**Kick-off: drive-under cart carrier for hospitals**

Hospital porters push meal, linen and waste carts for kilometres every shift. Our customers want an automatic vehicle that drives under a parked cart, lifts it, carries it and sets it down. We plan 100 a year.

**Carts.** 500 kg laden; 750 kg static proof load. The tunnel under a cart is 647 mm wide and 365 mm high. The cart bears on us along both sides of its underside, and its own wheels must clear the floor by at least 50 mm. A 13.56 MHz tag sits under its middle.

**Route.** 1.5 m/s laden on level floors, short ramps of 1:20, door sills up to 10 mm. Without a cart it must turn round in a 3 m corridor. The goods lifts limit it to 1.9 m length and 400 kg.

**Docks.** These exist already: two 24 V contact plates, 118 mm apart along the travel, 183 mm off the centre line, tops 12 mm above the floor. We need three hours of laden driving between charges.

**People.** It shares corridors with patients and visitors, so ISO 3691-4 applies, with 25 mm finger gaps at moving parts to ISO 13854. An emergency stop must be in reach at each end. Staff give orders at the vehicle. One that has stopped dead must be pushable by hand.

**Surroundings.** It is wiped with disinfectant daily and splashed now and then, not hosed. Floors are static-dissipative, and the vehicle must not hold a charge.

**Service.** Two fitters change a battery or a worn drive tyre on site.

**Cost and shop.** Works cost below €25,000. We are stainless fabricators with a small machine shop. There is no money for press tools or casting patterns, and two fitters assemble each vehicle.

---

Front means the steered end. Heights are above the floor, in mm.

## What the tunnel and the loads fix

**1. Height.** The tail bumper reaches 506 beyond the load axle, so a 1:20 ramp rises 506/20 = 25 under it. I set 30 of clearance. The lowered top is 350, which leaves 15 under the cart. A stroke of 75 then lifts the cart 60.

**2. Width.** 606 over the safety edges leaves 20.5 a side.

**3. Wheel loads.** Vehicle and cart make 845 kg. With the mass at mid-length, the front wheel carries 845 × 353/780 = 382 kg (3.75 kN), and each rear wheel 2.3 kN.

## Three wheels, one of them doing the work

**4. Layout.** Two hub drives side by side would steer by speed difference. At 263 long each they need 526, and the frame walls stand 444 apart. They also need castors, and then a suspension to keep every wheel down. Three wheels always touch. So one steered hub drive stands in front and two plain wheels behind, with a wheelbase of 780. One traction motor and one inverter also serve the cost aim. The price is a narrow support triangle, 140 to each side at mid-length.

**5. Drive.** The motor turns 2,860 rpm through 20:1, so a 200 wheel runs at 1.5 m/s.
- Level floor: 8.3 kN × 0.02 × 0.1 m = 17 Nm.
- Ramp: 17 + 8.3 kN/20 × 0.1 m = 58 Nm.
- Available: 44 Nm rated, 110 peak; the gearbox takes 120 Nm, and its bearing 8 kN.

The 6 Nm brake gives 120 Nm at the wheel, or 1.2 kN, and, once closed, stops 845 kg from 1.5 m/s in 0.79 m on the level.

**6. Steering.** Turning a standing 60 wide tyre takes about 0.7 × 3.75 kN × 21 mm = 55 Nm. The gearmotor gives 85, and 170 peak. At peak, a pinion tooth sees 1,260 N/(22 × 3 × 0.34) = 56 MPa. The fork hangs under a crossed-roller ring in a 25 mm steel bridge. The motor end sweeps a radius of 149, inside a well wall 154 ahead. Pins stop it at ±92°.

## Lifting from almost no height

**7. Mechanism.** Cart and deck (about 74 kg, estimated) need 5.6 kN. A scissor folded into 60 with 600 arms starts at 5.7° and needs 5.6/tan 5.7° = 56 kN. Hydraulics bring oil into wards. Four motors need four controllers and must be kept level. I use four Tr20x4 screws tied by one roller chain to one motor, which also saves three motors and their controllers. The thread's 4° lead lies below its 8.8° friction angle, so it holds without power. The screws need 11.5 Nm together; the motor gives 18.9. That pulls the chain with 18.9 Nm/30.4 mm = 620 N.

**8. Guides.** The screws only lift. Four 30 mm posts in acetal bushes take side loads; the bushes' flanges are both hard stops.

**9. Deck.** Lifting beams through slots in a fixed cover would let liquid in. Here the whole cover rises, like a lid over the skins. Its two carrying strips lie over 80 × 40 × 5 rails. If a 750 kg cart bears only on the strip ends, a rail sees 1.84 kN × 333 mm/10,750 mm³ = 57 MPa at its screw holes.

## Energy within 400 kg

**10. Battery.** Driving takes about 166 N × 1.5 m/s/0.75 = 330 W, and the electronics 144 W at most. Three hours need 1.4 kWh. Lead, used to half its charge, would weigh about 80 kg and take the vehicle to 400 kg. A 24 V, 100 Ah lithium iron phosphate pack weighs about 25 kg, and 80% of it lasts 4 hours.

**11. Docking.** Two sprung brass plungers end 9 above the floor and yield to 24. They press on the plates, and their cones ride over sills. A contactor cuts the plus one off away from the dock.

## Sharing a corridor

**12. Sensing.** Two laser scanners look through slots at diagonal corners. Foam bumpers with switching mats cover the ends, and pressure edges the flanks. A safety controller cuts the drive's torque and the current that holds the brake open. Each end has a stop button.

**13. Static.** Polyurethane tyres insulate, so two conductive rubber combs trail on the floor.

## Making 100 a year

- **Frame, deck, skins, cover:** stainless 304, laser-cut, folded or rolled, and TIG-welded. Paint would chip under carts and disinfectant. Faces that carry guides and lift tubes are milled after welding.
- **Bridge, fork legs:** S355, cut, milled and zinc-plated; they are hidden, so stainless would only add cost.
- **Steering gear:** C45, turned and hobbed.
- **Axles, posts, lift tubes, spacers:** turned from bar.
- **Bearing blocks:** milled aluminium. **Chain slides:** milled acetal.
- **Tyres:** TPU moulded onto turned rims.
- **Bumpers:** skinned polyurethane foam from a simple mould.
- **Wall clamps, lamp lenses:** printed PETG, without tooling.
- **Bought:** motors, gearboxes, bearings, screws, chain, battery, controllers, scanners, switches.

**Cables.** Power runs in clamps along one side wall, signals along the other. The drive's leads rise through the slewing ring into a flat spiral, which winds as the fork turns. The cover's lead has a 450 loop and a plug that a hand reaches while the cover hangs above its seat.

## Assembly and service

1. Weld frame and deck frame; mill their seats.
2. Fit load wheels, wall clamps, chain slides, charging plungers and magnet bar.
3. Shim the jack seats, bolt in the four jacks, then add idlers, motor and chain with the nuts level.
4. Lower in the steered drive, complete on its bridge.
5. Fit guides, electronics plates and battery.
6. Fit scanners, bumpers, combs and side edges, then skins and doors.
7. Bolt on the deck frame and its two bearers, plug in the cover and screw it down.

For a new drive tyre, the front goes on blocks; four plugs and eight screws free the hub drive from below. The battery lifts out by its handles once the cover, two bearers, its leads and its clamp bars are off.

## Check against the brief

- **Tunnel:** met; 606 wide, and 351 high where the end switch stops the deck, 1 above its hard stop.
- **Cart wheels clear by 50:** met on level floors, with 59 at the upper switch; missed at ramp ends by any cart wheel more than 9 × 20 = 180 beyond our axles. The carts' wheel positions have to be measured, and the stroke lengthened to suit.
- **500 kg:** met by calculation; 5.6 kN needed, 9 kN rated.
- **750 kg proof:** to be tested.
- **Tag:** a reader sits under a window in mid-deck; range to be tested.
- **1.5 m/s:** met by calculation.
- **1:20 ramps:** clearance met on new tyres, with 4.7 to spare; worn load tyres use that up, so they are changed at 2 of wear, which takes 2 × 1,286/780 = 3.3 and leaves 1.4 for their squash under load. 58 Nm exceeds the 44 rated, so short ramps only.
- **10 mm sills:** missed from a standstill. The front wheel needs 3.75 kN × 43.6 mm = 163 Nm, and has 110; drawing the rear pair over takes still more. Rolling over them is to be tested. After a stop at one, the controller backs off and takes a run.
- **3 m corridor:** met; it pivots about the load axle within a 1.23 m radius.
- **1.9 m, 400 kg:** met; 1,718 mm and 345 kg.
- **Dock plates:** met; the plungers yield 3 of their 15.
- **Three hours:** 4 estimated; to be tested.
- **ISO 3691-4:** missed while the flanks lack sensors of their own; the rest is to be tested.
- **25 mm finger gaps:** met on the vehicle itself. The lowered cover leaves 248 - 223 = 25 over the stop guards, 29 over the isolator and 77 - 52 = 25 over the side edges. With the deck 5 lower, and the cover's edge 9 deeper at the ends and 5 along the flanks, it would leave only 11, 15 and 15. Raised, it still overlaps the skins by 9. The cover's front tongue slides past the stop with 26 between them; 20 wider on each side, it would leave 6. So the skin's opening behind it narrows downward, as the console does. Against the cart no gap can stay: the rising deck closes the 15 under it. So the deck goes up or down only while the scanners see nobody beside it.
- **Stop at each end; orders at the vehicle:** missed until they are in reach under the longest cart too. On the bare vehicle they are, with a keypad in the front of the cover; a cart that overhangs the ends may hide them. Its overhang has to be measured, and stops and keypad moved or doubled to suit.
- **Pushable:** missed after a stop in a bend, otherwise to be tested; the brake is off while a key at the rear is held. With a flat battery this needs a 24 V pack on the service socket. Dead steering keeps its angle, so a vehicle that fails in a bend rolls only along that bend; a way to turn the fork by hand has to be worked out. The key, too, must be in reach under the longest cart.
- **Wiping and splashes:** wiper seals and vent membranes; to be tested. There are no seals against jets.
- **Static:** to be tested.
- **Site service:** met for battery and drive tyre. A load wheel needs the cover and rear skin off.
- **€25,000:** not costed; parts and the two fitters' hours have to be priced. One lift motor, one traction drive, plain steel where hidden and no press tools serve it.
- **100 a year without press tools or patterns:** met by the processes chosen.

Other trade-offs: the side edges have 3.5 left after tripping, too little for a full stop. The scanners see the flanks only as far as their slots allow. Each flank needs a safety sensor of its own that stops a swing before it touches anyone; its place, its view past the cart's wheels and its cost have to be worked out. The lift has no hand crank. If one corner jams, the lift's whole force can fall on one jack. The motor's peak of 14 kN would load its pad with 14 kN × 32 mm/1,536 mm³ = 292 MPa and bend it, so the controller holds the current to the rated 17 A: that gives 9 kN and 188 MPa at a thread friction of 0.15, and the steel yields at 210. Well greased, at 0.10, the same current gives 12 kN and 250 MPa, so the 12 mm lift pads must become thicker. Tall carts must take bends slowly, so the safety controller caps the speed by the curve; the cap has to be worked out for the tallest cart.

The model that follows has no flank sensors yet, nor stops, keypad and release key placed for the longest cart. These, the lift pads, the stroke, the dead steering, the costing and the speed cap for bends hold up its release.

design.py (build123d, millimetres) builds the pieces and their assembly, and ends with product, the parts list, where each made piece names the folder of its shop programs. Its other words: bodies: what moves as one, the first standing still; joins: how the copies of a body hold; joints: a tree, each at 0 in the pose drawn; stops: copies that meet at the end of a range; couples: gears, screws, belts and cables; rolls: how it runs on the floor; springs: their two ends; order: each copy with the way it comes from, and how far; show: about six seconds of the product at work; along: threaded on before the wire is fixed; carries: the load of its use; yearly: how many are made in a year; spec: the ratings, loads, sizes and flows of such a product; drives: what moves each axis; tools: tool points with their payload; unit: two parts of one bought reducer or screw; harnesses: wires and cables with their ends, holds and runs, cut to length. Part 1 of 5:

FILE: design.py
"""Drive-under hospital AGV: three wheels, a steered hub drive, and a cover that lifts 500 kg carts."""
import math

from build123d import *

# x runs across, y along (keypad and steered wheel at -y), z up from the floor.

# ---- Outside
LENGTH, COVER_W, COVER_R, DECK_Z, SKIRT_Z = 1423, 594, 90, 345, 248
SHEET, STROKE, CLEARANCE = 2, 75, 30
EDGE_BREAK = 0.3  # on cut edges that a hand meets: ground on skirts and skins, milled on floor, slot liners and comb strips
CORNER_X, CORNER_Y = COVER_W / 2 - COVER_R, LENGTH / 2 - COVER_R
UNDER_DECK = DECK_Z - SHEET
SKIN_R, SKIN_Z, SKIN_TOP, SEAM_Y = 86, 52.5, 332, 223
SKIN_X, SKIN_Y = CORNER_X + SKIN_R, CORNER_Y + SKIN_R
COVER_SEAM_Y, COVER_BLEND = 617, 1.5
APRON_Y, APRON_Z, APRON_RADII = 455, 77, (100, 260)
TONGUE_X = (128, 136)  # passes the stop with 26 between them
SLOT_Z, SLOT_TOP, SLOT_Y = 132, 168, 611
STRIP_L, STRIP_W, STRIP_T, STRIP_SPAN = 1286, 100, 5, 572
STRIP_X = (STRIP_SPAN - STRIP_W) / 2
RUB_H, RUB_T, RUB_Z = 32, 0.5, 266  # the safety edge under it stands 5.5 further out, and trips in 2
WIPER_H, CONSOLE_WAY_X = 8, (107, 144)  # the way's half width at its foot and at the skin's top
CONSOLE_X, CONSOLE_FLARE_X, CONSOLE_DEPTH, CONSOLE_KNOB_X = 115, 143, 54, 93
CONSOLE_Y = SHEET - LENGTH / 2
KEYPAD_BODY, KEYPAD_STUD_X = (114, 48), 65
WINDOW, WINDOW_R, WINDOW_T, CART_SENSORS = (115, 70), 10, 10, [(0, -600), (0, 546)]
COVER_SCREW = (266, 498)
SKIN_SCREW_Z, FRONT_SCREWS_Y, REAR_SCREWS_Y = 63, (255, 505), (235, 552)
SKIN_HOLE_AT = (-305, 72)
BUMPER_W, BUMPER_Y, BUMPER_WING_Y, BUMPER_R, BUMPER_TOP, BUMPER_NOSE = 606, 859, 645, 130, 95, 80
BUMPER_EDGE_R, BUMPER_GAP = 8, 2
LAMP_Z, LAMP_H, LAMP_ANGLE, LAMP_R = 197, 42, 18, 12
PANEL_HOLE, PANEL_Z, STOP_X, ISOLATOR_X = 22.3, 200, 176, 160  # IEC 60947-5-1 panel hole
ISOLATOR_SOCKET = (0, 22, -34)  # of its auxiliary contact
SERVICE_X = 110  # brake release and service socket at the rear end
SCANNER_AT, SCANNER_NOTCH = (-CORNER_X, -652), 26
COMB_Y, COMB_FINGERS, COMB_PITCH, COMB_T, COMB_TIP = 700, 14, 21, 1.5, 12
PUCKS, PUCK_D, PUCK_Z = [(183, 130), (183, 248)], 32, 9
PUCK_TRAVEL, PUCK_TOP, PUCK_ROOF, PUCK_STOP, PUCK_BUSH_D, PUCK_FLANGE, PUCK_BOLT_R = 15, 44, 72, 80, 40, 3, 27
WASHER_T, NUT_H = 1.6, 6.8  # ISO 7089 and ISO 4032, M8
PUCK_STEM, PUCK_SPRING_D, PUCK_SPRING_WIRE, PUCK_LUG_Z = 12, 22, 1.6, PUCK_STOP + NUT_H + 2 * WASHER_T

# ---- Wheels
WHEEL_R, RIM_D, DRIVE_W, LOAD_W = 100, 185, 60, 45
STEER_Y, WHEELBASE, TRACK = -427, 780, 511
AXLE_Y = STEER_Y + WHEELBASE

# ---- Frame
PLATE, THICK, FLOOR_Z, FRAME_TOP = 8, 12, 44, 258
FLOOR_UNDER = FLOOR_Z - PLATE
DOWEL_HOLE, DOWEL_SLOT_L = 6.02, 8  # slip fits on ISO 2338 dowels of 6: a round hole locates a piece, and a slot that points at it clocks it
FLOOR_X, FLOOR_Y, WALL_X, END_Y, SILL_T = 285, 703, 222, 587, 6
NOSE_Y = END_Y + PLATE
SHELF_Y, BRIDGE_BOLTS = SEAM_Y + 1, [(262, 370), (262, 490)]
CARRIER_T, CARRIER_Z, CARRIER_TOP, CARRIER_WRAP, CARRIER_FOOT = 4, 40, 88, 73, (300, 53)
CARRIER_R, LEDGE, LEDGE_Z = SKIN_R + 0.5 + CARRIER_T, (330, 40), CLEARANCE + 1
CARRIER_Y = CORNER_Y + CARRIER_R - CARRIER_T
MAT_T, MAT_TOP, MAT_LEAD_AT = 4, CARRIER_Z + 25, (180, 48.3)
NOSE_SCREWS_X, COMB_STRIP, COMB_STRIP_Y = (-126, -42, 42, 126), (292, 16, 1.5), -687
CARRIER_SCREWS, COMB_SCREWS = ([(x, y) for x in NOSE_SCREWS_X] for y in (-666, COMB_STRIP_Y))
MUDGUARD_Y = AXLE_Y + WHEEL_R + 20
SCANNER_ROOM, SCANNER_GAP = 53, 19
LINER_X, LINER_FLANGE_X, LINER_SCREWS_X, LINER_SCREW_OFF = SCANNER_AT[0] + SCANNER_ROOM, (-140, 180), (-110, 150), 18
SCANNER_SCREWS = [(x, z) for x in (-58, 58) for z in (70, 110)]
MAGNET_Y, MAGNET_SCREW_X = -632, 135
READ_HEAD_AT, READ_HEAD_PITCH = (AXLE_Y + 45, WHEEL_R + 60), 32
PANEL_SCREWS_Y, CABLE_WAY_Z = (-160, 160), 198
DOOR_TOP, DOOR_POST_Y, DOOR_SCREWS_Z, SILL_TOP, SUNK_HEAD = APRON_Z + STROKE - 3, 205, (95, 135), 76, {3: 6.72, 5: 11.2}  # heads of ISO 10642
CABLE_WAY, CABLE_WAY_R, LEAD_WAY, LEAD_WAY_AT = (172, 48), 10, (84, 32), (-60, 232)
CABLE_WAYS = [(x, CABLE_WAY_Z + CABLE_WAY[1] / 2) for x in (-126, 126)]
LANES_Z, LANE_OFF, LANE_SCREW = (197, 206, 215, 224, 233, 242), 6, 32  # cables along the side walls
LANE_Z = sum(LANES_Z) / len(LANES_Z)
LANE_SNAP = 0.4  # a wall clamp's throat is so much narrower than its cable
HATCH, HATCH_AT, AXLE_NUT_SCREW = (300, 72), (0, 133), 21
POWER_CLAMPS_Y, SIGNAL_CLAMPS_Y = (-60, 35, 130, 258, 365, 500), (-508, -360, -210, -60, 35, 130, 258, 365)

# ---- Steered drive, about the steering axis
MODULE, GEAR_TEETH, PINION_TEETH, BACKLASH = 3, 90, 24, 0.15
MESH_R = MODULE * (GEAR_TEETH + PINION_TEETH) / 2
GEAR_Z, GEAR_W, RING_H, RING_BOLT_R = 206, 22, 25.4, (82.5, 105)
BRIDGE_Z, BRIDGE_T, BRIDGE_BORE, BRIDGE_FOOT_X, REGISTER, RING_D, RING_PLAY = FRAME_TOP - 1, 25, 190, WALL_X - 2, 3, 225, 0.1
BRIDGE_TOP, RING_TOP = BRIDGE_Z + BRIDGE_T, BRIDGE_Z + REGISTER
RING_Z = RING_TOP - RING_H
ENCODER_ANGLE, STEER_RANGE, STOP_PIN_R, STOP_PIN_D = -40, 92, 121, 12  # the pins meet 2 degrees past full lock
LEG_X, LEG_T, LEG_SCREWS_Y, LEG_EAR = 42, 15, (-101, -77, 77, 101), 22
LEG_DOWEL_Y, LEG_DOWEL_DEPTH = 89, 12
MOTOR_LEG_SLOT, BRAKE_LEG_SLOT = LEG_DOWEL_Y, -LEG_DOWEL_Y  # the legs face each other, so both slots take the rear dowels
BRAKE_PILOT, ENCODER_PILOT, STEER_MOTOR_PILOT, STEER_ENCODER_PILOT, SPACER_D, SPACER_SEAT = 41, 30, 40, 36, 18, 2
FLANGE, FLANGE_BOLT, BRAKE_BOLT_R, RIM_BOLT_R = 130, 51, 43, 35  # 130 servo flange
BEARING_FLOAT = 0.8  # the gearbox alone locates the wheel; the 6005's outer ring slides in its seat
SUPPORT_SEAT = 12 + BEARING_FLOAT
STEER_PLATE_Z, STEER_SPACERS = 190, [(165, 60), (195, -60), (195, -138)]
WELL = [(130, 42, 40), (65, 154, 40), (-154, 154, 146)]  # half of the wheel well, inside
WELL_H = STEER_PLATE_Z - FLOOR_Z - 2
GUARD_BORE, GUARD_X, GUARD_SPACERS = 255, 63, [(-168, 58), (-168, -58)]
BUSH_D, POWER_BUSH_AT, SIGNAL_BUSH_AT = 20, (-50, 18), (-34, -40)
CLAMP_PITCH, SPIRAL_Z, CLAMP_ON_FORK, CLAMP_ON_BRIDGE = 30, 295, (0, 52, 0), (-124, 58, 70)
CLAMP_BORE = 14  # squeezes the drive's bundle of 15 at both ends of its spiral
COUNTERBORE, COUNTERBORE_DEPTH = 14, 10  # sinks an ISO 4762 M8 head 2 under the face
GLIDE_T, GLIDE_BORE, GLIDE_EDGE_R, GLIDE_SCREWS = 5, 152, 2, [(-190, -140), (125, -140), (125, 80), (-190, 20)]
GLIDE_HOLE, GLIDE_SLOT, GLIDE_ANCHOR = 3.4, 4, GLIDE_SCREWS[2]  # the other screws stand in slots that point at the anchor
GLIDE_SLOTS = [(x, y, math.degrees(math.atan2(y - GLIDE_ANCHOR[1], x - GLIDE_ANCHOR[0]))) for x, y in GLIDE_SCREWS if (x, y) != GLIDE_ANCHOR]
GLIDE_OUTLINE = [(140, -178, 20), (140, 104, 20), (-96, 104, 20), (-96, 38, 4), (-204, 38, 10), (-204, -178, 20)]
GLIDE_DISC_T, GLIDE_DISC_SCREWS = BRIDGE_TOP + GLIDE_T - RING_TOP - THICK, [(-15, 0), (20, 0)]

# ---- Lift
JACK, GUIDE, LEAD = (174, 310), (257, 550), 4
BLOCK, BLOCK_H, BLOCK_BOLT, THRUST_H = 72, 34, 28.5, 25
JACK_SEAT, JACK_SEAT_T, SHIM_T, SEAT_DOWELS, BLOCK_PILOT, BLOCK_PILOT_H = 78, 3.5, 0.5, [(0, -31), (0, 31)], 48, 3
CHAIN_PITCH, ROLLER_D, CHAIN_GAP, CHAIN_W, LINK_H, TOOTH_W = 9.525, 6.35, 5.72, 12, 8.2, 5.3  # ISO 606 roller chain 06B-1
SPROCKET_TEETH, SPROCKET_H, IDLER_TEETH, IDLER_W, COLLAR_H = 20, 28, 15, 9, 15
BLOCK_TOP = FLOOR_Z + SHIM_T + JACK_SEAT_T + BLOCK_H
SPROCKET_Z = BLOCK_TOP + COLLAR_H
CHAIN_Z = SPROCKET_Z + TOOTH_W / 2
IDLER_Z = CHAIN_Z - IDLER_W / 2
IDLERS = [(117, -282), (-117, -282), (-62, 334), (62, 334)]
SLIDE, SLIDES_Y, SLIDE_SCREWS_Y = (28, 250, 12), (-145, 145), (-45, 45)
SLIDE_GROOVE_X, SLIDE_GROOVE_W, SLIDE_BARRIER, SLIDE_LEAD_IN = -17.5, 10, 32, 2
SLIDE_Z = CHAIN_Z - CHAIN_W / 2 - SLIDE[2] / 2
NUT_Z, NUT_FLANGE, NUT_BOLT_R, TUBE_BOLT_R = 156, 12, 20.5, 18
LIFT_MOTOR_Y, MOTOR_PLATE_Z, MOTOR_BOLT = 389, 128, 37
MOTOR_SPACERS = [(x, y) for x in (-62, 62) for y in (-10, 35)]
RAIL_X, RAIL_W, RAIL_H, RAIL_T, RAIL_L, CROSS_TUBES_Y = 246, 80, 40, 5, 1240, (-550, -230, 230, 480)
BEARER_X, BEARER_W, BEARER_L = 93, 40, 1160
RAIL_Z = UNDER_DECK - RAIL_H
PAD_Z, CROSS_TUBE_Z = RAIL_Z - THICK, RAIL_Z + 2 * RAIL_T
POST_D, GUIDE_L, GUIDE_BOLT_R, GUIDE_SEAT = 30, 82, 27, 44
SWITCH_BRACKET_Y = 358

# ---- Electrics
BATTERY, BATTERY_Y, BATTERY_Z = (310, 296, 210), 40, FLOOR_Z + 3
BATTERY_TOP = BATTERY_Z + BATTERY[2]
BATTERY_POLES = {"plus": (70, 115), "minus": (-135, 70)}
BATTERY_SOCKET, FUSE_PITCH, BRANCH_PITCH, FUSE_H = (-85, 95), 33, 26, 14
BEAMS_Y, TIE_ROD_X, TIE_RODS_Y = (-119, 191), 180, (-50, 70)
TIE_RODS = [(x, y) for x in (TIE_ROD_X, -TIE_ROD_X) for y in TIE_RODS_Y]
TRAY_X, TRAY_Z, TRAY_T = 210, 140, 6
FRONT_PILLARS = [(x, y) for x in (-185, 185) for y in (-255, -145)]
REAR_PILLARS = [(-150, 220), (150, 220), (-190, 572), (190, 572)]
BAR_Z, BAR_T, BAR_PITCH = 200, 8, 21
CONTACTORS = {"charge": (-40, 285), "first": (30, 285), "second": (100, 285)}
CONTACTOR_POLE, CONTACTOR_FOOT = 14, 29
DRIVE_BAR_AT, MINUS_BAR_AT = (114, 264), (-120, 282)
RESISTOR_AT, RESISTOR_SCREWS = (58, 232), [(-9, -10), (9, 10)]
PLUG_SHELF_AT, PLUG_SHELF_SCREWS_X = (70, END_Y + PLATE / 2), (-60, 60)
INSULATORS = [(DRIVE_BAR_AT[0], DRIVE_BAR_AT[1] - BAR_PITCH), *[(MINUS_BAR_AT[0], MINUS_BAR_AT[1] + k * BAR_PITCH) for k in (-2, 2)]]
# Cases as length, width, height; sockets as kind, x, y on their tops.
INVERTER, SERVO, COMPUTER, SAFETY, CONVERTER, READER = (160, 120, 55), (76, 96, 32), (115, 110, 50), (110, 110, 60), (110, 85, 35), (136, 92, 25)
INVERTER_AT, STEER_SERVO_AT, LIFT_SERVO_AT = (-10, -195), (130, -205), (118, 398)
COMPUTER_AT, SAFETY_AT, CONVERTER_AT = (150, 505), (-152, 505), (-145, 398)
INVERTER_POLES = {"U": (-55, 36), "V": (-35, 36), "W": (-15, 36), "plus": (60, 36), "minus": (60, 16)}
INVERTER_SOCKETS = {"motor": ("Micro-Fit 2x4", 15, 10), "in": ("Micro-Fit 2x2", -72, -5), "out": ("Micro-Fit 2x2", 45, -25), "sto": ("Micro-Fit 2x2", -73, 18)}
SERVO_SOCKETS = {"motor": ("Mega-Fit 2x2", -24, -22), "hall": ("Micro-Fit 2x4", 2, -22), "sensor": ("Micro-Fit 2x3", 26, -22),
                 "bus": ("Micro-Fit 2x2", -22, 22), "supply": ("Mega-Fit 2x1", 18, 22)}
COMPUTER_SOCKETS = {"bus": ("Micro-Fit 2x2", -42, 32), "front": ("RJ45", -42, -28), "rear": ("RJ45", 42, -28), "aerial": ("SMA", -42, 0)}
SAFETY_SOCKETS = {"front": ("Micro-Fit 2x6", -40, -5), "rear": ("Micro-Fit 2x6", -20, 22), "bus": ("Micro-Fit 2x2", 12, 34),
                  "coils": ("Micro-Fit 2x6", 24, -32), "wheels": ("Micro-Fit 2x4", -10, -32), "stop": ("Micro-Fit 2x3", 10, 2)}
CONVERTER_SOCKETS = {"power": ("Mini-Fit 2x3", 35, 10)}
KEYPAD_SOCKETS = {"start": ("JST XH 2", -42), "cart": ("JST XH 3", -12), "bus": ("Micro-Fit 2x2", 18)}
SOCKET_SIZES = {"Micro-Fit 2x2": (7, 7), "Micro-Fit 2x3": (10, 7), "Micro-Fit 2x4": (13, 7), "Micro-Fit 2x6": (19, 7), "Mini-Fit 2x3": (14, 10),
                "Mega-Fit 2x1": (7, 13), "Mega-Fit 2x2": (13, 13), "RJ45": (11.7, 7), "SMA": (4.6, 4.6), "JST XH 2": (8, 6), "JST XH 3": (10, 6), "JST XH 4": (13, 6)}
SOCKET_H, PCB = 3, 1.6
READER_SIDE, READER_SOCKET_Z, READER_INPUT_X = READER[1] / 2 - 12, 13, 45
SCANNER_SOCKETS_X, SCANNER_SOCKETS_AT = (-20, 8), (40, SLOT_TOP + 8 + SOCKET_H)
MAIN_BOARD, MAIN_BOARD_AT, MAIN_BOARD_Z = (160, 100), (0, 510), 150
MAIN_BOARD_HOLES = [(x, y) for x in (-75, 0, 75) for y in (-45, 45)]
POWER_SOCKETS = {"in": (2, -18, -30), "lift": (1, 46, -38), "steering": (1, 66, -21)}  # columns, x, y
END_BOARD, END_BOARD_AT, END_BOARD_Z = (130, 64), (10, -652), 178
END_BOARD_HOLES = [(x, y) for x in (-60, 60) for y in (-27, 27)] + [(0, 0)]
LAMP_BOARD, LAMP_BOARD_R, LAMP_BOARD_HOLES = (42, 30), 71, [(-16, 0), (16, 0)]

CUT = Mode.SUBTRACT
SIDES = (1, -1)
PITCH = {3: 0.5, 4: 0.7, 5: 0.8, 6: 1, 8: 1.25, 10: 1.5, 12: 1, 15: 1, 16: 2, 22: 1.5}


# ---- Patterns and features
def polar(r, angle):
    return r * math.cos(math.radians(angle)), r * math.sin(math.radians(angle))


def circle_of(r, count, start=0):
    return [polar(r, start + k * 360 / count) for k in range(count)]


def four(x, y):
    return [(x, -y), (-x, -y), (-x, y), (x, y)]


def about(centre, points):
    return [(centre[0] + x, centre[1] + y) for x, y in points]


def case_holes(size):
    return four(size[0] / 2 - 6, size[1] / 2 - 6)


def clamp_holes(x, y, heading):
    return about((x, y), circle_of(CLAMP_PITCH / 2, 2, heading + 90))


STOP_PIN_ANGLE = 180 - STEER_RANGE - 2 * math.degrees(math.asin(STOP_PIN_D / 2 / STOP_PIN_R))
BRIDGE_PINS = [polar(STOP_PIN_R, s * STOP_PIN_ANGLE) for s in SIDES]
INNER_RING_BOLTS, OUTER_RING_BOLTS = circle_of(RING_BOLT_R[0], 6, 30), circle_of(RING_BOLT_R[1], 8, 22.5)
LEG_SCREWS = [(s * (LEG_X + LEG_T / 2), y) for s in SIDES for y in LEG_SCREWS_Y]
LEG_DOWELS = [(s * (LEG_X + LEG_T / 2), y) for s in SIDES for y in (-LEG_DOWEL_Y, LEG_DOWEL_Y)]
STEER_MOTOR_AT, STEER_ENCODER_AT = polar(MESH_R, 0), polar(MESH_R, ENCODER_ANGLE)
STEER_MOTOR_BOLTS, STEER_ENCODER_BOLTS = circle_of(26, 4, 45), circle_of(24, 3)
BRAKE_BOLTS, RIM_BOLTS, ENCODER_EARS = circle_of(BRAKE_BOLT_R, 3, 30), circle_of(RIM_BOLT_R, 6, 30), circle_of(33, 2, 90)
NUT_BOLTS, TUBE_BOLTS, GUIDE_BOLTS = circle_of(NUT_BOLT_R, 4, 45), circle_of(TUBE_BOLT_R, 2, 90), circle_of(GUIDE_BOLT_R, 4, 45)
READ_HEAD_SCREWS, PUCK_BOLTS = circle_of(READ_HEAD_PITCH / 2, 2), circle_of(PUCK_BOLT_R, 3, 30)
CONTACTOR_SCREWS, SWITCH_BRACKET_SCREWS = circle_of(CONTACTOR_FOOT, 2, 90), [(-10, 20), (10, 20)]
SWITCH_HEIGHTS = [NUT_Z + 1 - TRAY_Z, NUT_Z + NUT_FLANGE + STROKE - 1 - TRAY_Z]  # the nut's flange trips each 1 before the hard stop


def outline(*corners):
    """A sketch through corners (x, y), or (x, y, radius) where they are rounded."""
    area = sum(a[0] * b[1] - a[1] * b[0] for a, b in zip(corners, corners[1:] + corners[:1]))
    with BuildSketch() as sketch:
        Polygon(*[c[:2] for c in corners[::1 if area > 0 else -1]], align=None)
        for x, y, radius in (c for c in corners if len(c) == 3):
            fillet(sketch.vertices().sort_by_distance((x, y, 0))[0], radius)
    return sketch.sketch


def symmetric(*half):
    """An outline and its mirror image across x = 0."""
    return outline(*half, *[(-x, *rest) for x, *rest in half[::-1]])


def turned(*steps):
    """Revolves about z a profile of corners (diameter, z), or (diameter, z, chamfer)."""
    with BuildSketch() as sketch:
        add(outline(*[(s[0] / 2, s[1]) for s in steps]))
        for d, z, size in (s for s in steps if len(s) == 3):
            chamfer(sketch.vertices().sort_by_distance((d / 2, z, 0))[0], size)
    revolve(Plane.XZ * sketch.sketch, Axis.Z)


def block(xs, ys, zs, radius=0, on=Plane.XY, mode=Mode.ADD):
    """A box between limits, its upright edges rounded. One number stands for minus to plus."""
    (x0, x1), (y0, y1), (z0, z1) = (sorted(v) if isinstance(v, tuple) else (-v, v) for v in (xs, ys, zs))
    with BuildSketch() as sketch:
        with Locations(((x0 + x1) / 2, (y0 + y1) / 2)):
            RectangleRounded(x1 - x0, y1 - y0, radius) if radius else Rectangle(x1 - x0, y1 - y0)
    extrude(on.offset(z0) * sketch.sketch, z1 - z0, mode=mode)


def rod(d, zs, at=((0, 0),), on=Plane.XY, mode=Mode.ADD):
    with Locations(*[on.location * Pos(x, y, sum(zs) / 2) for x, y in at]):
        Cylinder(d / 2, abs(zs[1] - zs[0]), mode=mode)


def holes(d, at=((0, 0),), zs=(-400, 400), on=Plane.XY):
    rod(d, zs, at, on, CUT)


def dowel_seats(slot_at, zs, on=Plane.XY):
    """A slot at that place and a round hole opposite it, so that the dowels' distance need not be close."""
    x, y = slot_at
    holes(DOWEL_HOLE, [(-x, -y)], zs, on)
    with BuildSketch() as sketch:
        with Locations(slot_at):
            SlotOverall(DOWEL_SLOT_L, DOWEL_HOLE, rotation=math.degrees(math.atan2(y, x)))
    extrude(on.offset(zs[0]) * sketch.sketch, zs[1] - zs[0], on.z_dir, mode=CUT)


def cable_way(size, at):
    block(size[0] / 2, size[1] / 2, THICK, CABLE_WAY_R, Plane((*at, 0)), CUT)


def hexagon(flats, zs, mode=Mode.ADD):
    extrude(Plane.XY.offset(zs[0]) * outline(*circle_of(flats / math.sqrt(3), 6)), zs[1] - zs[0], mode=mode)


def socket(kind, x=0, y=0, z=0, on=Plane.XY):
    """A shrouded socket that stands on the face at z."""
    a, b = (v / 2 + 0.2 for v in SOCKET_SIZES[kind])
    block((x - a - 1.5, x + a + 1.5), (y - b - 1.5, y + b + 1.5), (z - 4, z + SOCKET_H), on=on)
    block((x - a, x + a), (y - b, y + b), (z - 4, z + SOCKET_H), on=on, mode=CUT)


def keyseat(d, z):
    """Seat of a DIN 6885 key 5 x 5 x 20 in a shaft, its middle at z."""
    block(2.5, (z - 10, z + 10), (d / 2 - 3, d), 2.4, Plane.YZ, CUT)


def keyway(d):
    block((0, d / 2 + 2.3), 2.5, 400, mode=CUT)


def angle_section(a, b, t):
    """A folded L with its outer corner at the origin and legs a along x and b along y; inner radius t."""
    u, v = math.copysign(t, a), math.copysign(t, b)
    return outline((0, 0, 2 * t), (a, 0), (a, v), (u, v, t), (u, b), (0, b))


def end_wrap(radius, seam_y):
    """Plan of a sheet that wraps the front end, from seam to seam."""
    x, y, t = CORNER_X + radius, CORNER_Y + radius, SHEET
    return outline((x, -seam_y), (x, -y, radius), (-x, -y, radius), (-x, -seam_y),
                   (t - x, -seam_y), (t - x, t - y, radius - t), (x - t, t - y, radius - t), (x - t, -seam_y))


def outer_rim(part, radius):
    """The cut edges round the outer face of a sheet that wraps the front end."""
    def outside(v):
        return math.hypot(max(abs(v.X) - CORNER_X, 0), max(-v.Y - CORNER_Y, 0)) > radius - SHEET / 2

    edges = [e for face in part.faces() if all(map(outside, face.vertices())) for e in face.edges()]
    return ShapeList(e for e in edges if edges.count(e) == 1)


def corner_cut(side, angles, zs):
    """Cuts a front corner of the skin square to the sheet, between two angles from straight ahead."""
    rays = [(side * (CORNER_X + v), -CORNER_Y - u) for u, v in (polar(SKIN_R + 10, a) for a in angles)]
    extrude(Plane.XY.offset(zs[0]) * outline((side * CORNER_X, -CORNER_Y), *rays), zs[1] - zs[0], mode=CUT)


def nose_band(inner, outer, angle, zs):
    """A band between two radii that crosses the front end and goes so many degrees round both corners."""
    u, v = polar(2 * outer, angle)
    with BuildSketch() as sketch:
        for r, mode in ((outer, Mode.ADD), (inner, CUT)):
            RectangleRounded(2 * (CORNER_X + r), 2 * (CORNER_Y + r), r, mode=mode)
        add(symmetric((CORNER_X, -CORNER_Y), (CORNER_X + v, -CORNER_Y - u), (CORNER_X + v, -BUMPER_Y)), mode=Mode.INTERSECT)
    extrude(Plane.XY.offset(zs[0]) * sketch.sketch, zs[1] - zs[0])


def gear_outline(teeth):
    """Involute spur teeth of 20 degrees, one of them on +x."""
    pitch_r, alpha = MODULE * teeth / 2, math.radians(20)
    base, root, tip = pitch_r * math.cos(alpha), pitch_r - 1.25 * MODULE, pitch_r + MODULE

    def half(r):
        a = math.acos(min(base / r, 1))
        return math.degrees((math.pi * MODULE / 2 - BACKLASH) / (2 * pitch_r) + math.tan(alpha) - alpha - math.tan(a) + a)

    foot = max(base, root)
    radii = [foot + (tip - foot) * f for f in (0, 0.15, 0.4, 0.7, 1)]
    with BuildSketch() as sketch:
        with BuildLine():
            for k in range(teeth):
                mid, step = k * 360 / teeth, 360 / teeth
                for s in SIDES:
                    Spline(*[polar(r, mid + s * half(r)) for r in radii])
                    if foot > root:
                        Line(polar(root, mid + s * half(foot)), polar(foot, mid + s * half(foot)))
                ThreePointArc(*[polar(tip, mid + s * half(tip)) for s in (-1, 0, 1)])
                ThreePointArc(*[polar(root, mid + a) for a in (half(foot), step / 2, step - half(foot))])
        make_face()
    return sketch.sketch


# ---- Cover. It overlaps the skins and runs on wiper seals; the seals against water jets round the scanners and wheels are left off
CHEEK_CORNERS = [Vector(CONSOLE_X, CONSOLE_Y, UNDER_DECK - CONSOLE_DEPTH), Vector(CONSOLE_X, CONSOLE_Y + CONSOLE_DEPTH, UNDER_DECK),
                 Vector(CONSOLE_FLARE_X, CONSOLE_Y, UNDER_DECK)]
CHEEK_FOOT = (CHEEK_CORNERS[0] + CHEEK_CORNERS[1]) / 2
CONSOLE_SLOPE = CONSOLE_DEPTH * math.sqrt(2)


def make_cover_top():
    with BuildPart() as part:
        block(COVER_W / 2, LENGTH / 2, (0, SHEET), COVER_R)
        fillet(part.edges().group_by(Axis.Z)[-1], COVER_BLEND)
        half = [(CONSOLE_FLARE_X, -LENGTH / 2), (CONSOLE_FLARE_X, CONSOLE_Y), (CONSOLE_X, CONSOLE_Y + CONSOLE_DEPTH)]
        extrude(symmetric(*half), SHEET, mode=CUT)
        block(WINDOW[0] / 2, WINDOW[1] / 2, SHEET, WINDOW_R, mode=CUT)
        holes(PANEL_HOLE, CART_SENSORS)
        holes(6, four(*COVER_SCREW))
    return part.part


def make_cover_side():
    upper, lower = APRON_RADII
    sweep = math.degrees(math.acos(1 - (SKIRT_Z - APRON_Z) / (upper + lower)))
    with BuildPart() as part:
        with BuildSketch():
            with BuildLine():
                Polyline((0, UNDER_DECK), (COVER_SEAM_Y, UNDER_DECK), (COVER_SEAM_Y, SKIRT_Z), (APRON_Y, SKIRT_Z))
                shoulder = JernArc((APRON_Y, SKIRT_Z), (-1, 0), upper, sweep)
                belly = JernArc(shoulder @ 1, shoulder % 1, lower, -sweep)
                Line(belly @ 1, (0, APRON_Z))
                mirror(about=Plane.YZ)
            make_face()
        extrude(amount=SHEET, dir=(0, 0, 1))
        chamfer(part.edges().group_by(Axis.Z)[-1].filter_by_position(Axis.Y, 0, SKIRT_Z + 1), EDGE_BREAK)
    return part.part


def make_cover_front():
    with BuildPart() as part:
        extrude(Plane.XY.offset(SKIRT_Z) * end_wrap(COVER_R, COVER_SEAM_Y), UNDER_DECK - SKIRT_Z)
        face = Plane.XZ.offset(-CONSOLE_Y)
        half = [(TONGUE_X[0], SLOT_TOP, 12), (TONGUE_X[1], SKIRT_Z, 24), (CORNER_X, SKIRT_Z), (CORNER_X, SKIRT_Z + 10)]
        extrude(face * symmetric(*half), SHEET)
        half = [(CONSOLE_X, UNDER_DECK - CONSOLE_DEPTH), (CONSOLE_FLARE_X, UNDER_DECK)]
        extrude(face * symmetric(*half), SHEET, mode=CUT)
        chamfer([e for e in outer_rim(part, COVER_R) if e.center().Z < UNDER_DECK - 1 and e.center().Y < -COVER_SEAM_Y - 1], EDGE_BREAK)  # all but the butt welds
    return part.part


def make_cover_rear():
    with BuildPart() as part:
        extrude(Plane.XY.offset(SKIRT_Z) * end_wrap(COVER_R, COVER_SEAM_Y), UNDER_DECK - SKIRT_Z)
        chamfer(outer_rim(part, COVER_R).group_by(Axis.Z)[0], EDGE_BREAK)
    return part.part


def make_console():
    with BuildPart() as part:
        block(CONSOLE_X, CONSOLE_SLOPE / 2, (0, SHEET))
        block(KEYPAD_BODY[0] / 2 + 0.5, KEYPAD_BODY[1] / 2 + 0.5, SHEET, 2, mode=CUT)
        holes(4.5, circle_of(KEYPAD_STUD_X, 2))
        holes(PANEL_HOLE, circle_of(CONSOLE_KNOB_X, 2))
    return part.part


def make_console_cheek():
    with BuildPart() as part:
        extrude(outline((-CONSOLE_SLOPE / 2, 0), (CONSOLE_SLOPE / 2, 0), (0, (CHEEK_CORNERS[2] - CHEEK_FOOT).length)), SHEET)
    return part.part


def make_deck_strip():
    with BuildPart() as part:
        extrude(Plane.YZ * symmetric((STRIP_L / 2, 0), (STRIP_L / 2 - STRIP_T, STRIP_T)), STRIP_W / 2, both=True)
        holes(14, [(COVER_SCREW[0] - STRIP_X, s * COVER_SCREW[1]) for s in SIDES])
    return part.part


def make_rub_strip():
    with BuildPart() as part:
        block(COVER_SEAM_Y, RUB_H / 2, (0, RUB_T), 1)
    return part.part


def make_deck_window():
    with BuildPart() as part:
        block(READER[0] / 2 + 2, READER[1] / 2 + 2, (-WINDOW_T, 0), 6)  # flange under the cover
        block(WINDOW[0] / 2 - 0.3, WINDOW[1] / 2 - 0.3, (0, SHEET + 0.5), WINDOW_R)
        holes(6, case_holes(READER))
    return part.part


# ---- Skins, slots and bumpers: built as at the front end, and turned round for the rear
def lamp_spot(side):
    """On the axis of a front corner, with +x shining out of it."""
    return Pos(side * CORNER_X, -CORNER_Y, LAMP_Z) * Rot(0, 0, side * 45 - 90)


def lamp_window(gap):
    """A round-ended window whose sides stand square to the rolled sheet."""
    with BuildPart() as part:
        for r in (SKIN_R - 5, SKIN_R + 5):
            with BuildSketch(Plane.YZ.offset(r)):
                RectangleRounded(2 * (r * math.tan(math.radians(LAMP_ANGLE / 2)) - gap), LAMP_H - 2 * gap, LAMP_R - gap)
        loft(ruled=True)
    return part.part


def end_skin(part, screws_y, fittings_x):
    extrude(Plane.XY.offset(SKIN_Z) * end_wrap(SKIN_R, SEAM_Y + 1), SKIN_TOP - SKIN_Z)
    block(SKIN_X + 1, (-SKIN_Y - 1, -SLOT_Y), (0, SLOT_TOP), mode=CUT)
    chamfer(outer_rim(part, SKIN_R), EDGE_BREAK)
    for side in SIDES:
        add(lamp_spot(side) * lamp_window(0), mode=CUT)
    holes(6, [(-y, SKIN_SCREW_Z) for y in screws_y], on=Plane.YZ)
    holes(PANEL_HOLE, [(x, PANEL_Z) for x in fittings_x], (CORNER_Y, LENGTH), Plane.XZ)


def make_front_skin():
    with BuildPart() as part:
        end_skin(part, FRONT_SCREWS_Y, (-STOP_X, STOP_X))
        holes(4, [SKIN_HOLE_AT], on=Plane.YZ)
        half = [(CONSOLE_WAY_X[0], FRAME_TOP + 4, 8), (CONSOLE_WAY_X[1], SKIN_TOP), (CONSOLE_WAY_X[1], DECK_Z + 10)]
        extrude(Plane.XZ.offset(CORNER_Y) * symmetric(*half), LENGTH - CORNER_Y, mode=CUT)  # way for the console
    return part.part


def make_rear_skin():
    with BuildPart() as part:
        end_skin(part, REAR_SCREWS_Y, (-ISOLATOR_X, -SERVICE_X, SERVICE_X, STOP_X))
    return part.part


def make_chin_strip():
    with BuildPart() as part:
        extrude(Plane.XY.offset(SKIN_Z) * end_wrap(SKIN_R, SLOT_Y), SLOT_Z - SKIN_Z)
        corner_cut(-1, (0, math.degrees(SCANNER_NOTCH / 2 / SKIN_R)), (BUMPER_TOP, SLOT_Z))
        block((-CORNER_X, SCANNER_NOTCH / 2 - CORNER_X), (-SKIN_Y - 1, -CORNER_Y), (BUMPER_TOP, SLOT_Z), mode=CUT)
        chamfer(outer_rim(part, SKIN_R).filter_by_position(Axis.Z, BUMPER_TOP - 1, SLOT_TOP), EDGE_BREAK)
    return part.part


def make_side_door():
    """Comes off sideways under the raised apron. Its upper edge and its screws lie behind the lowered one"""
    with BuildPart() as part:
        block(SEAM_Y - 1, (SKIN_Z, DOOR_TOP), (0, SHEET))
        with Locations(*[(s * DOOR_POST_Y, z, SHEET) for s in SIDES for z in DOOR_SCREWS_Z]):
            CounterSinkHole(2.1, SUNK_HEAD[3] / 2, counter_sink_angle=90)
    return part.part


def make_side_panel():  # closes the flank above the door
    with BuildPart() as part:
        extrude(Plane.XZ * angle_section(WALL_X - 4 - SKIN_X, DOOR_TOP + 0.5 - FRAME_TOP - SHEET, SHEET), SEAM_Y - 1, both=True)
        holes(4.5, [(WALL_X + PLATE / 2 - SKIN_X, y) for y in PANEL_SCREWS_Y])
    return part.part


def slot_shelf(way):
    """One face of the scanner slot at z = 0; sheet and flange lie on the side that way gives."""
    x, y, back = SKIN_X - SHEET - 0.5, SKIN_Y - SHEET - 0.5, SLOT_Y - 6
    tip = SCANNER_AT[0] + SCANNER_GAP
    extrude(outline((LINER_X, -back), (LINER_X, SCANNER_AT[1]), (tip, SCANNER_AT[1]), (tip, -y), (x, -y, SKIN_R - SHEET - 0.5), (x, -back)), way * SHEET)
    holes(2 * SCANNER_ROOM, [SCANNER_AT])
    flange = Pos(-NOSE_Y, 0) * angle_section(NOSE_Y - back, way * (LINER_SCREW_OFF + 8), SHEET)
    extrude(Plane.YZ.offset(LINER_FLANGE_X[0]) * flange, LINER_FLANGE_X[1] - LINER_FLANGE_X[0])
    holes(5.5, [(v, way * LINER_SCREW_OFF) for v in LINER_SCREWS_X], (END_Y, back), Plane.XZ)


def make_slot_floor():
    with BuildPart() as part:
        slot_shelf(-1)
    return part.part


def make_slot_roof():
    with BuildPart() as part:
        slot_shelf(1)
        holes(4.2, about(END_BOARD_AT, END_BOARD_HOLES))
    return part.part


def make_slot_corner():  # closes the slot's floor and roof beside the scanner
    with BuildPart() as part:
        x, y = SCANNER_AT
        extrude(outline((x - SCANNER_ROOM, -NOSE_Y - 2), (-SKIN_X, -NOSE_Y - 2), (-SKIN_X, -SKIN_Y), (x - 30, -SKIN_Y), (x - 30, y), (x - SCANNER_ROOM, y)), SHEET)
        block(SKIN_X - SHEET, SKIN_Y - SHEET, SHEET, SKIN_R - SHEET, mode=Mode.INTERSECT)
        holes(2 * SCANNER_ROOM, [SCANNER_AT])
    return part.part


def make_slot_grille():
    with BuildPart() as part:
        block((LINER_X, SKIN_X - 3), (SLOT_TOP - SLOT_Z) / 2, (0, SHEET))
        holes(14, [(-122 + 21 * k, 0) for k in range(19)])
    return part.part


def make_bumper_seats():
    """The room that carrier, switching mat and ledge take in the foam"""
    with BuildPart() as part:
        nose_band(SKIN_R - 20, CARRIER_R, CARRIER_WRAP + 7, (10, CARRIER_TOP + 1))
        nose_band(SKIN_R - 20, CARRIER_R + MAT_T, CARRIER_WRAP + 7, (10, MAT_TOP + 1))
        block(LEDGE[0] / 2 + 4, (-CORNER_Y - CARRIER_R - LEDGE[1] - 2, -FLOOR_Y), (10, LEDGE_Z + CARRIER_T), 4)
    return part.part


def make_bumper():
    """Integral polyurethane foam, whose washable skin forms against the mould.
    It stands on the carrier's ledge, and is bonded to that and to the back plate above the switching mat, which it only touches."""
    seats = make_bumper_seats()
    with BuildPart() as part:
        x, crown = BUMPER_W / 2, BUMPER_R - BUMPER_Y
        plan = outline((x, -BUMPER_WING_Y), (x, -BUMPER_Y, BUMPER_R), (-x, -BUMPER_Y, BUMPER_R), (-x, -BUMPER_WING_Y))
        extrude(Plane.XY.offset(CLEARANCE) * plan, BUMPER_TOP)
        side = outline((-SLOT_Y, 0), (-SLOT_Y, BUMPER_TOP), (crown, BUMPER_TOP, 300), (-BUMPER_Y - 1, BUMPER_NOSE), (-BUMPER_Y - 1, 0))
        extrude(Plane.YZ * side, BUMPER_W, both=True, mode=Mode.INTERSECT)
        fillet([e for e in part.edges() if e.center().Y < -BUMPER_WING_Y - 1 and abs((e % 0.5).Z) < 0.5], BUMPER_EDGE_R)
        block(SKIN_X + BUMPER_GAP, SKIN_Y + BUMPER_GAP, (0, SLOT_Z), SKIN_R + BUMPER_GAP, mode=CUT)
        add(seats, mode=CUT)
    return part.part


def make_bumper_carrier():
    """Back plate, and a ledge that leaves 107 of foam ahead of it"""
    with BuildPart() as part:
        nose_band(CARRIER_R - CARRIER_T, CARRIER_R, CARRIER_WRAP, (CARRIER_Z, CARRIER_TOP))
        section = Pos(-CARRIER_Y, LEDGE_Z) * angle_section(-LEDGE[1] - CARRIER_T, 20, CARRIER_T)
        extrude(Plane.YZ * section, LEDGE[0] / 2, both=True)
        holes(8, [MAT_LEAD_AT], (CORNER_Y, LENGTH), Plane.XZ)
    return part.part


def make_carrier_foot():
    """Lies on the floor plate and is screwed from below. 800 N on the bumper bend it with 47 MPa"""
    with BuildPart() as part:
        x, back = CARRIER_FOOT[0] / 2, CARRIER_FOOT[1] - CARRIER_Y
        extrude(symmetric((x, -CARRIER_Y), (x, back, 6)), SILL_T)
        holes(6, CARRIER_SCREWS)
    return part.part


def comb(foot):
    """Earths the frame. It folds under at a step and springs back. The tips turn up to ride over edges"""
    t, top, y, r, root = COMB_T, FLOOR_UNDER, -COMB_Y, 10, COMB_STRIP_Y + COMB_STRIP[1] / 2
    toe, (u, v) = y + foot - COMB_TIP, polar(t, 135)
    section = outline((root, top), (y, top, 2 + t), (y, 0, r + t), (toe, 0, r + t), (y + foot, COMB_TIP), (y + foot + u, COMB_TIP + v),
                      (toe - t * math.tan(math.pi / 8), t, r), (y + t, t, r), (y + t, top - t, 2), (root, top - t))
    extrude(Plane.YZ * section, COMB_FINGERS * COMB_PITCH / 2 - 1, both=True)
    for k in range(1, COMB_FINGERS):
        x = (k - COMB_FINGERS / 2) * COMB_PITCH
        block((x - 1, x + 1), (-LENGTH, 0), (-1, 24), mode=CUT)
    holes(5.5, COMB_SCREWS, (CLEARANCE, FLOOR_Z))


def make_comb_strip():
    """Presses the comb's root onto the bare floor plate"""
    with BuildPart() as part:
        block(COMB_STRIP[0] / 2, COMB_STRIP[1] / 2, (0, COMB_STRIP[2]), 2)
        holes(5.5, [(x, 0) for x in NOSE_SCREWS_X])
    return part.part


def make_front_comb():
    with BuildPart() as part:
        comb(30)
    return part.part


def make_rear_comb():
    with BuildPart() as part:
        comb(72)
    return part.part


def make_lamp_lens():
    """About the axis of the skin's corner, shining along +x."""
    with BuildPart() as part:
        add(lamp_window(0.4))
        rod(2 * SKIN_R, (-LAMP_H, LAMP_H), mode=Mode.INTERSECT)
        with BuildSketch():
            Circle(SKIN_R - SHEET - 0.1)
            with Locations((LAMP_BOARD_R, 0)):
                Rectangle(20, 40, align=(Align.MIN, Align.CENTER), mode=Mode.INTERSECT)
                RectangleRounded(18, 24, 2, mode=CUT)
        extrude(amount=LAMP_H / 2 + 2, both=True)
        holes(2.2, LAMP_BOARD_HOLES, (LAMP_BOARD_R, LAMP_BOARD_R + 9), Plane.YZ)
    return part.part


# ---- Welded frame. The guide shelves are faced and bored in one set-up after welding, measured from the jack seats' dowel holes
def make_floor_plate():
    with BuildPart() as part:
        block(FLOOR_X, FLOOR_Y, (0, PLATE), 80)
        extrude(Pos(0, STEER_Y) * outline(*WELL, *[(x, -y, r) for x, y, r in WELL[::-1]]), PLATE, mode=CUT)
        for s in SIDES:
            block((s * (WALL_X + PLATE), s * COVER_W), (AXLE_Y - WHEEL_R - 5, AXLE_Y + WHEEL_R + 5), PLATE, 4, mode=CUT)
            holes(5, [(x, s * y) for x, y in COMB_SCREWS] + [(s * MAGNET_SCREW_X, MAGNET_Y)])
            holes(6.6, [(x, s * y) for x, y in CARRIER_SCREWS])
        block(MAGNET_SCREW_X - 10, (MAGNET_Y - 17, MAGNET_Y + 17), PLATE, 4, mode=CUT)
        underside = part.faces().sort_by(Axis.Z)[0].edges()
        chamfer([e for e in underside if not e.is_closed and abs(e.center().X) < FLOOR_X - 1], EDGE_BREAK)  # all but the seams to the sills
        holes(PUCK_BUSH_D + 0.4, PUCKS)
        holes(5, [p for puck in PUCKS for p in about(puck, PUCK_BOLTS)])
        holes(6, FRONT_PILLARS + REAR_PILLARS + [p for jack in four(*JACK) for p in about(jack, four(BLOCK_BOLT, BLOCK_BOLT))])
        holes(8, IDLERS + about((0, LIFT_MOTOR_Y), MOTOR_SPACERS) + TIE_RODS)
        holes(5.98, [p for jack in four(*JACK) for p in about(jack, SEAT_DOWELS)])
    return part.part


def make_jack_seat():
    """Finished on its own, dowelled to the floor and held by the jack's four screws.
    The shim under each corner is peeled until the seat lies parallel to the guide shelves, within 0.05."""
    with BuildPart() as part:
        block(JACK_SEAT / 2, JACK_SEAT / 2, (0, JACK_SEAT_T), 10)
        holes(BLOCK_PILOT)
        holes(6.6, four(BLOCK_BOLT, BLOCK_BOLT))
        dowel_seats(SEAT_DOWELS[1], (0, JACK_SEAT_T))
    return part.part


def make_side_wall():
    """Drawn flat: x is the vehicle's y, and y its z."""
    with BuildPart() as part:
        block(END_Y, (FLOOR_Z, FRAME_TOP), (0, PLATE))
        cable_way(HATCH, HATCH_AT)  # behind the side door: the chain is joined and oiled here
        holes(5, [(y + v, SLIDE_Z) for y in SLIDES_Y for v in SLIDE_SCREWS_Y] + about((AXLE_Y, WHEEL_R), circle_of(AXLE_NUT_SCREW, 2, 90)))
        holes(20, [(AXLE_Y, WHEEL_R)])
        holes(13, [READ_HEAD_AT])
        holes(4, about(READ_HEAD_AT, READ_HEAD_SCREWS) + [(y, LANE_Z + s * LANE_SCREW) for y in {*POWER_CLAMPS_Y, *SIGNAL_CLAMPS_Y} for s in SIDES])
        holes(4, [(y, PLATE / 2) for y in PANEL_SCREWS_Y], (-FRAME_TOP, 12 - FRAME_TOP), Plane.XZ)
    return part.part

def make_end_wall():
    with BuildPart() as part:
        block(FLOOR_X, (FLOOR_Z, FRAME_TOP), (0, PLATE))
        for at in CABLE_WAYS:
            cable_way(CABLE_WAY, at)
        holes(5, about((SCANNER_AT[0], 0), SCANNER_SCREWS))
        holes(4, [(x - PLUG_SHELF_AT[0], PLATE / 2) for x in PLUG_SHELF_SCREWS_X], (-FRAME_TOP, 8 - FRAME_TOP), Plane.XZ)
        holes(5, [(x, z) for x in LINER_SCREWS_X for z in (SLOT_Z - LINER_SCREW_OFF, SLOT_TOP + LINER_SCREW_OFF)])
    return part.part


def make_cross_beam():
    with BuildPart() as part:
        half = [(WALL_X, 130), (WALL_X, LANES_Z[0] - 8), (WALL_X - 45, LANES_Z[0] - 8, 8), (WALL_X - 45, FRAME_TOP - 8, 8)]
        extrude(symmetric(*half), PLATE)
    return part.part


def make_sill():
    with BuildPart() as part:
        y, top, crest = CORNER_Y - 1.5, SILL_TOP, WHEEL_R + 30
        extrude(outline((-y, FLOOR_UNDER), (y, FLOOR_UNDER), (y, top, 4), (AXLE_Y + 100, top, 20), (AXLE_Y + 35, crest, 20),
                        (AXLE_Y - 35, crest, 20), (AXLE_Y - 100, top, 20), (-y, top, 4)), SILL_T)
        holes(32, [(AXLE_Y, WHEEL_R)])
        holes(5, [(v, SKIN_SCREW_Z) for v in (*REAR_SCREWS_Y, *[-f for f in FRONT_SCREWS_Y])])
    return part.part


def bulkhead(skin, top, thickness):
    """Fills the flank from the side wall to the skin, stepped over the sill."""
    wall = WALL_X + PLATE
    extrude(outline((wall, FLOOR_Z), (FLOOR_X, FLOOR_Z), (FLOOR_X, SILL_TOP + 1), (skin, SILL_TOP + 1), (skin, top), (wall, top)), thickness)


def make_door_post():
    """Carries door and panel, and keeps the load wheel's spray from the hatch. Drawn flat: y is the vehicle's z."""
    with BuildPart() as part:
        skin = SKIN_X - SHEET
        bulkhead(skin, FRAME_TOP - 3, SILL_T)
        holes(3, [(z, SILL_T / 2) for z in DOOR_SCREWS_Z], (skin - 8, skin), Plane.YZ)
    return part.part


def make_mudguard():
    """Shuts the rear guide post's bay to the load wheel's spray. Drawn flat: y is the vehicle's z."""
    with BuildPart() as part:
        bulkhead(SKIN_X - SHEET - 0.5, FRAME_TOP - THICK, SHEET)
    return part.part


def make_guide_shelf():
    """About its guide."""
    with BuildPart() as part:
        block((WALL_X + PLATE - GUIDE[0], SKIN_X - 3 - GUIDE[0]), (SHELF_Y - GUIDE[1], END_Y - GUIDE[1]), (0, THICK))
        holes(GUIDE_SEAT)
        holes(5, GUIDE_BOLTS)
        holes(10, about((-GUIDE[0], -GUIDE[1]), BRIDGE_BOLTS))
    return part.part


def make_wheel_well():
    """One of two halves, about the steering axis."""
    with BuildPart() as part:
        path, outer = [Vector(WELL[0][0], 0), *[Vector(c[:2]) for c in WELL], Vector(WELL[-1][0], 0)], []
        for a, b, c, corner in zip(path, path[1:], path[2:], WELL):
            m, n = ((q - p).normalized().cross(Vector(0, 0, 1)) for p, q in ((a, b), (b, c)))
            x, y, _ = b + (m + n) * SHEET / (1 + m.dot(n))
            outer.append((x, y, corner[2] + SHEET))
        extrude(outline((path[0].X, 0), *WELL, (path[-1].X, 0), (path[-1].X - SHEET, 0), *outer[::-1], (path[0].X + SHEET, 0)), WELL_H)
    return part.part


def make_battery_tray():
    with BuildPart() as part:
        t = BATTERY_Z - FLOOR_Z
        x = BATTERY[0] / 2 + 1 + t
        half = [(x - t, t, 4), (x - t, 30), (x, 30), (x, 0, 4 + t)]
        extrude(Plane.XZ * symmetric(*half), BATTERY[1] / 2, both=True)
    return part.part


def make_battery_bar():
    with BuildPart() as part:
        block(TIE_ROD_X + 10, 15, (0, SILL_T), 4)
        holes(9, circle_of(TIE_ROD_X, 2))
    return part.part


# ---- Wheels
def tyre(width):  # thermoplastic polyurethane of 94 Shore A, moulded onto the primed rim
    turned((RIM_D, -width / 2), (2 * WHEEL_R, -width / 2, 3), (2 * WHEEL_R, width / 2, 3), (RIM_D, width / 2))


def make_load_tyre():
    with BuildPart() as part:
        tyre(LOAD_W)
    return part.part


def make_drive_tyre():
    with BuildPart() as part:
        tyre(DRIVE_W)
    return part.part


def make_load_rim():
    """Takes two 6205 bearings and a DIN 472 circlip"""
    with BuildPart() as part:
        h, seat = LOAD_W / 2, 51.985  # 52 M7
        turned((seat, -h, 1), (RIM_D, -h), (RIM_D, h), (45, h, 0.5), (45, 15), (seat, 15), (seat, -15), (55, -15), (55, -17.15), (seat, -17.15))
        holes(25, circle_of(50, 6, 30))
    return part.part


def make_axle():
    with BuildPart() as part:
        turned((0, -44), (16, -44, 1.3), (16, -33.2), (13, -33.2), (13, -30), (19.96, -30, 0.5), (19.96, -25), (24.99, -25, 1), (24.99, 15),
               (31.9, 15, 0.5), (31.9, 35, 0.5), (0, 35))
        holes(5, circle_of(10, 2, 90), (28, 35))  # for a pin wrench
    return part.part


def make_axle_nut():
    """Screwed inside the wall once the axle's seat is reamed, so that a wheel comes off from outside"""
    with BuildPart() as part:
        block(AXLE_NUT_SCREW + 8, 15, (0, PLATE), 4)
        holes(16)
        holes(5.5, circle_of(AXLE_NUT_SCREW, 2))
    return part.part


def spacer(d, bore, length):
    turned((bore, 0), (d, 0, 0.5), (d, length, 0.5), (bore, length))


def make_axle_spacer():
    with BuildPart() as part:
        spacer(32, 25.2, 10.5)
    return part.part


def make_drive_rim():
    with BuildPart() as part:
        h = DRIVE_W / 2
        turned((160, -h, 1), (RIM_D, -h), (RIM_D, h), (31, h), (31, LEG_X), (25.015, LEG_X), (25.015, LEG_X + 12, 1), (17, LEG_X + 12),
               (17, 21), (50.03, 21), (50.03, 16, 0.5), (160, 16))
        holes(6.6, RIM_BOLTS)
    return part.part


# ---- Steering
def fork_leg(slot):
    """About the wheel's axis; the notch in its top takes the leads to the gear's bore.
    Its ears are screwed to the gear from below: for a new tyre the hub drive's four plugs are pulled and it drops out.
    The leads stay on the gear, and the steering stays as it is set."""
    top, ear = GEAR_Z - WHEEL_R, LEG_SCREWS_Y[-1] + 9
    half = [(FLANGE / 2, -FLANGE / 2, 12), (FLANGE / 2, top - LEG_EAR, 5), (ear, top - LEG_EAR, 2), (ear, top), (34, top), (34, top - 30, 12)]
    extrude(symmetric(*half), LEG_T)
    holes(9, four(FLANGE_BOLT, FLANGE_BOLT))
    holes(8.5, [(y, LEG_T / 2) for y in LEG_SCREWS_Y], on=Plane.XZ)
    dowel_seats((slot, 0), (0, LEG_DOWEL_DEPTH), Plane((0, top, LEG_T / 2), (1, 0, 0), (0, -1, 0)))


def make_motor_leg():
    with BuildPart() as part:
        fork_leg(MOTOR_LEG_SLOT)
        holes(80.03)
    return part.part


def make_brake_leg():
    with BuildPart() as part:
        fork_leg(BRAKE_LEG_SLOT)
        holes(BRAKE_PILOT)
        holes(47, zs=(LEG_T - SUPPORT_SEAT, LEG_T))  # seat of a 6005
        holes(5, BRAKE_BOLTS)
    return part.part


def make_steering_gear():
    with BuildPart() as part:
        seat = RING_Z - GEAR_Z
        extrude(gear_outline(GEAR_TEETH), GEAR_W, dir=(0, 0, 1))
        holes(140)
        turned((140, GEAR_W), (186, GEAR_W), (186, seat), (149.96, seat), (149.96, seat + 3.4, 0.5), (140, seat + 3.4, 2))
        holes(8, INNER_RING_BOLTS)
        holes(STOP_PIN_D - 0.03, [(-STOP_PIN_R, 0)])
        holes(8, LEG_SCREWS, (0, 15.5))
        holes(5.98, LEG_DOWELS)
    return part.part


def make_steering_pinion():
    with BuildPart() as part:
        extrude(gear_outline(PINION_TEETH), GEAR_W + 2, dir=(0, 0, 1))
        holes(15)
        chamfer([e for e in part.edges().filter_by(GeomType.CIRCLE) if e.radius < 8], 0.5)
        keyway(15)
    return part.part


def make_encoder_pinion():
    with BuildPart() as part:
        extrude(gear_outline(PINION_TEETH), 12, dir=(0, 0, 1))
        rod(28, (12, 24))
        holes(10)
        holes(4, [(0, 18)], (0, 20), Plane.YZ)
    return part.part


def make_steering_bridge():
    """Its feet, the ring's register and the spacers' seats are cut in one set-up."""
    with BuildPart() as part:
        x = BRIDGE_FOOT_X - 8
        half = [(x, 1 - END_Y - STEER_Y, 6), (x, -80, 6), (FLOOR_X, -80, 8), (FLOOR_X, 77, 8), (148, 77, 10), (110, 137, 20)]
        extrude(symmetric(*half), BRIDGE_T)
        holes(BRIDGE_BORE)
        chamfer(part.faces().sort_by(Axis.Z)[-1].inner_wires().edges(), 0.5)
        for s in SIDES:
            block((s * BRIDGE_FOOT_X, s * COVER_W), FLOOR_Y, (0, FRAME_TOP - BRIDGE_Z), mode=CUT)
        holes(RING_D + RING_PLAY, zs=(0, REGISTER))
        holes(SPACER_D, STEER_SPACERS, (0, REGISTER))
        holes(9, OUTER_RING_BOLTS + STEER_SPACERS + GUARD_SPACERS + [STEER_MOTOR_AT])
        holes(COUNTERBORE, OUTER_RING_BOLTS + STEER_SPACERS + GUARD_SPACERS, (BRIDGE_T - COUNTERBORE_DEPTH, BRIDGE_T))
        holes(3, GLIDE_SCREWS, (BRIDGE_T - 7, BRIDGE_T))
        holes(STOP_PIN_D - 0.03, BRIDGE_PINS)
        holes(11, [(s * x, -y - STEER_Y) for s in SIDES for x, y in BRIDGE_BOLTS])
        holes(5, clamp_holes(*CLAMP_ON_BRIDGE), (BRIDGE_T - 13, BRIDGE_T))
    return part.part


def make_glide_plate():
    """The smooth bed of the drive's cable spiral. It covers the bolt heads of both rings of the slewing bearing.
    One screw locates it. Three are set just snug in slots, so that the acetal grows freely on the steel and stays flat."""
    with BuildPart() as part:
        extrude(outline(*GLIDE_OUTLINE), GLIDE_T)
        holes(GLIDE_BORE)
        fillet(part.faces().sort_by(Axis.Z)[-1].inner_wires().edges(), GLIDE_EDGE_R)
        holes(GLIDE_HOLE, [GLIDE_ANCHOR])
        with BuildSketch():
            with Locations(*[Location((x, y), angle) for x, y, angle in GLIDE_SLOTS]):
                SlotCenterToCenter(GLIDE_SLOT, GLIDE_HOLE)
        extrude(amount=GLIDE_T, mode=CUT)
        seats = part.faces().sort_by(Axis.Z)[-1].inner_wires().sort_by(SortBy.LENGTH)[:-1]
        chamfer(seats.edges(), (SUNK_HEAD[3] - GLIDE_HOLE) / 2)
    return part.part


def make_glide_disc():
    """Turns with the fork, flush with the glide plate, and carries the spiral when it is wound tight."""
    with BuildPart() as part:
        rod(GLIDE_BORE - 3, (0, GLIDE_DISC_T))
        block(11, (CLAMP_ON_FORK[1] - 22, GLIDE_BORE), GLIDE_DISC_T, 3, mode=CUT)
        holes(BUSH_D + 7, [POWER_BUSH_AT, SIGNAL_BUSH_AT])
        with Locations(*[(*at, GLIDE_DISC_T) for at in GLIDE_DISC_SCREWS]):
            CounterSinkHole(2.75, SUNK_HEAD[5] / 2, counter_sink_angle=90)
    return part.part
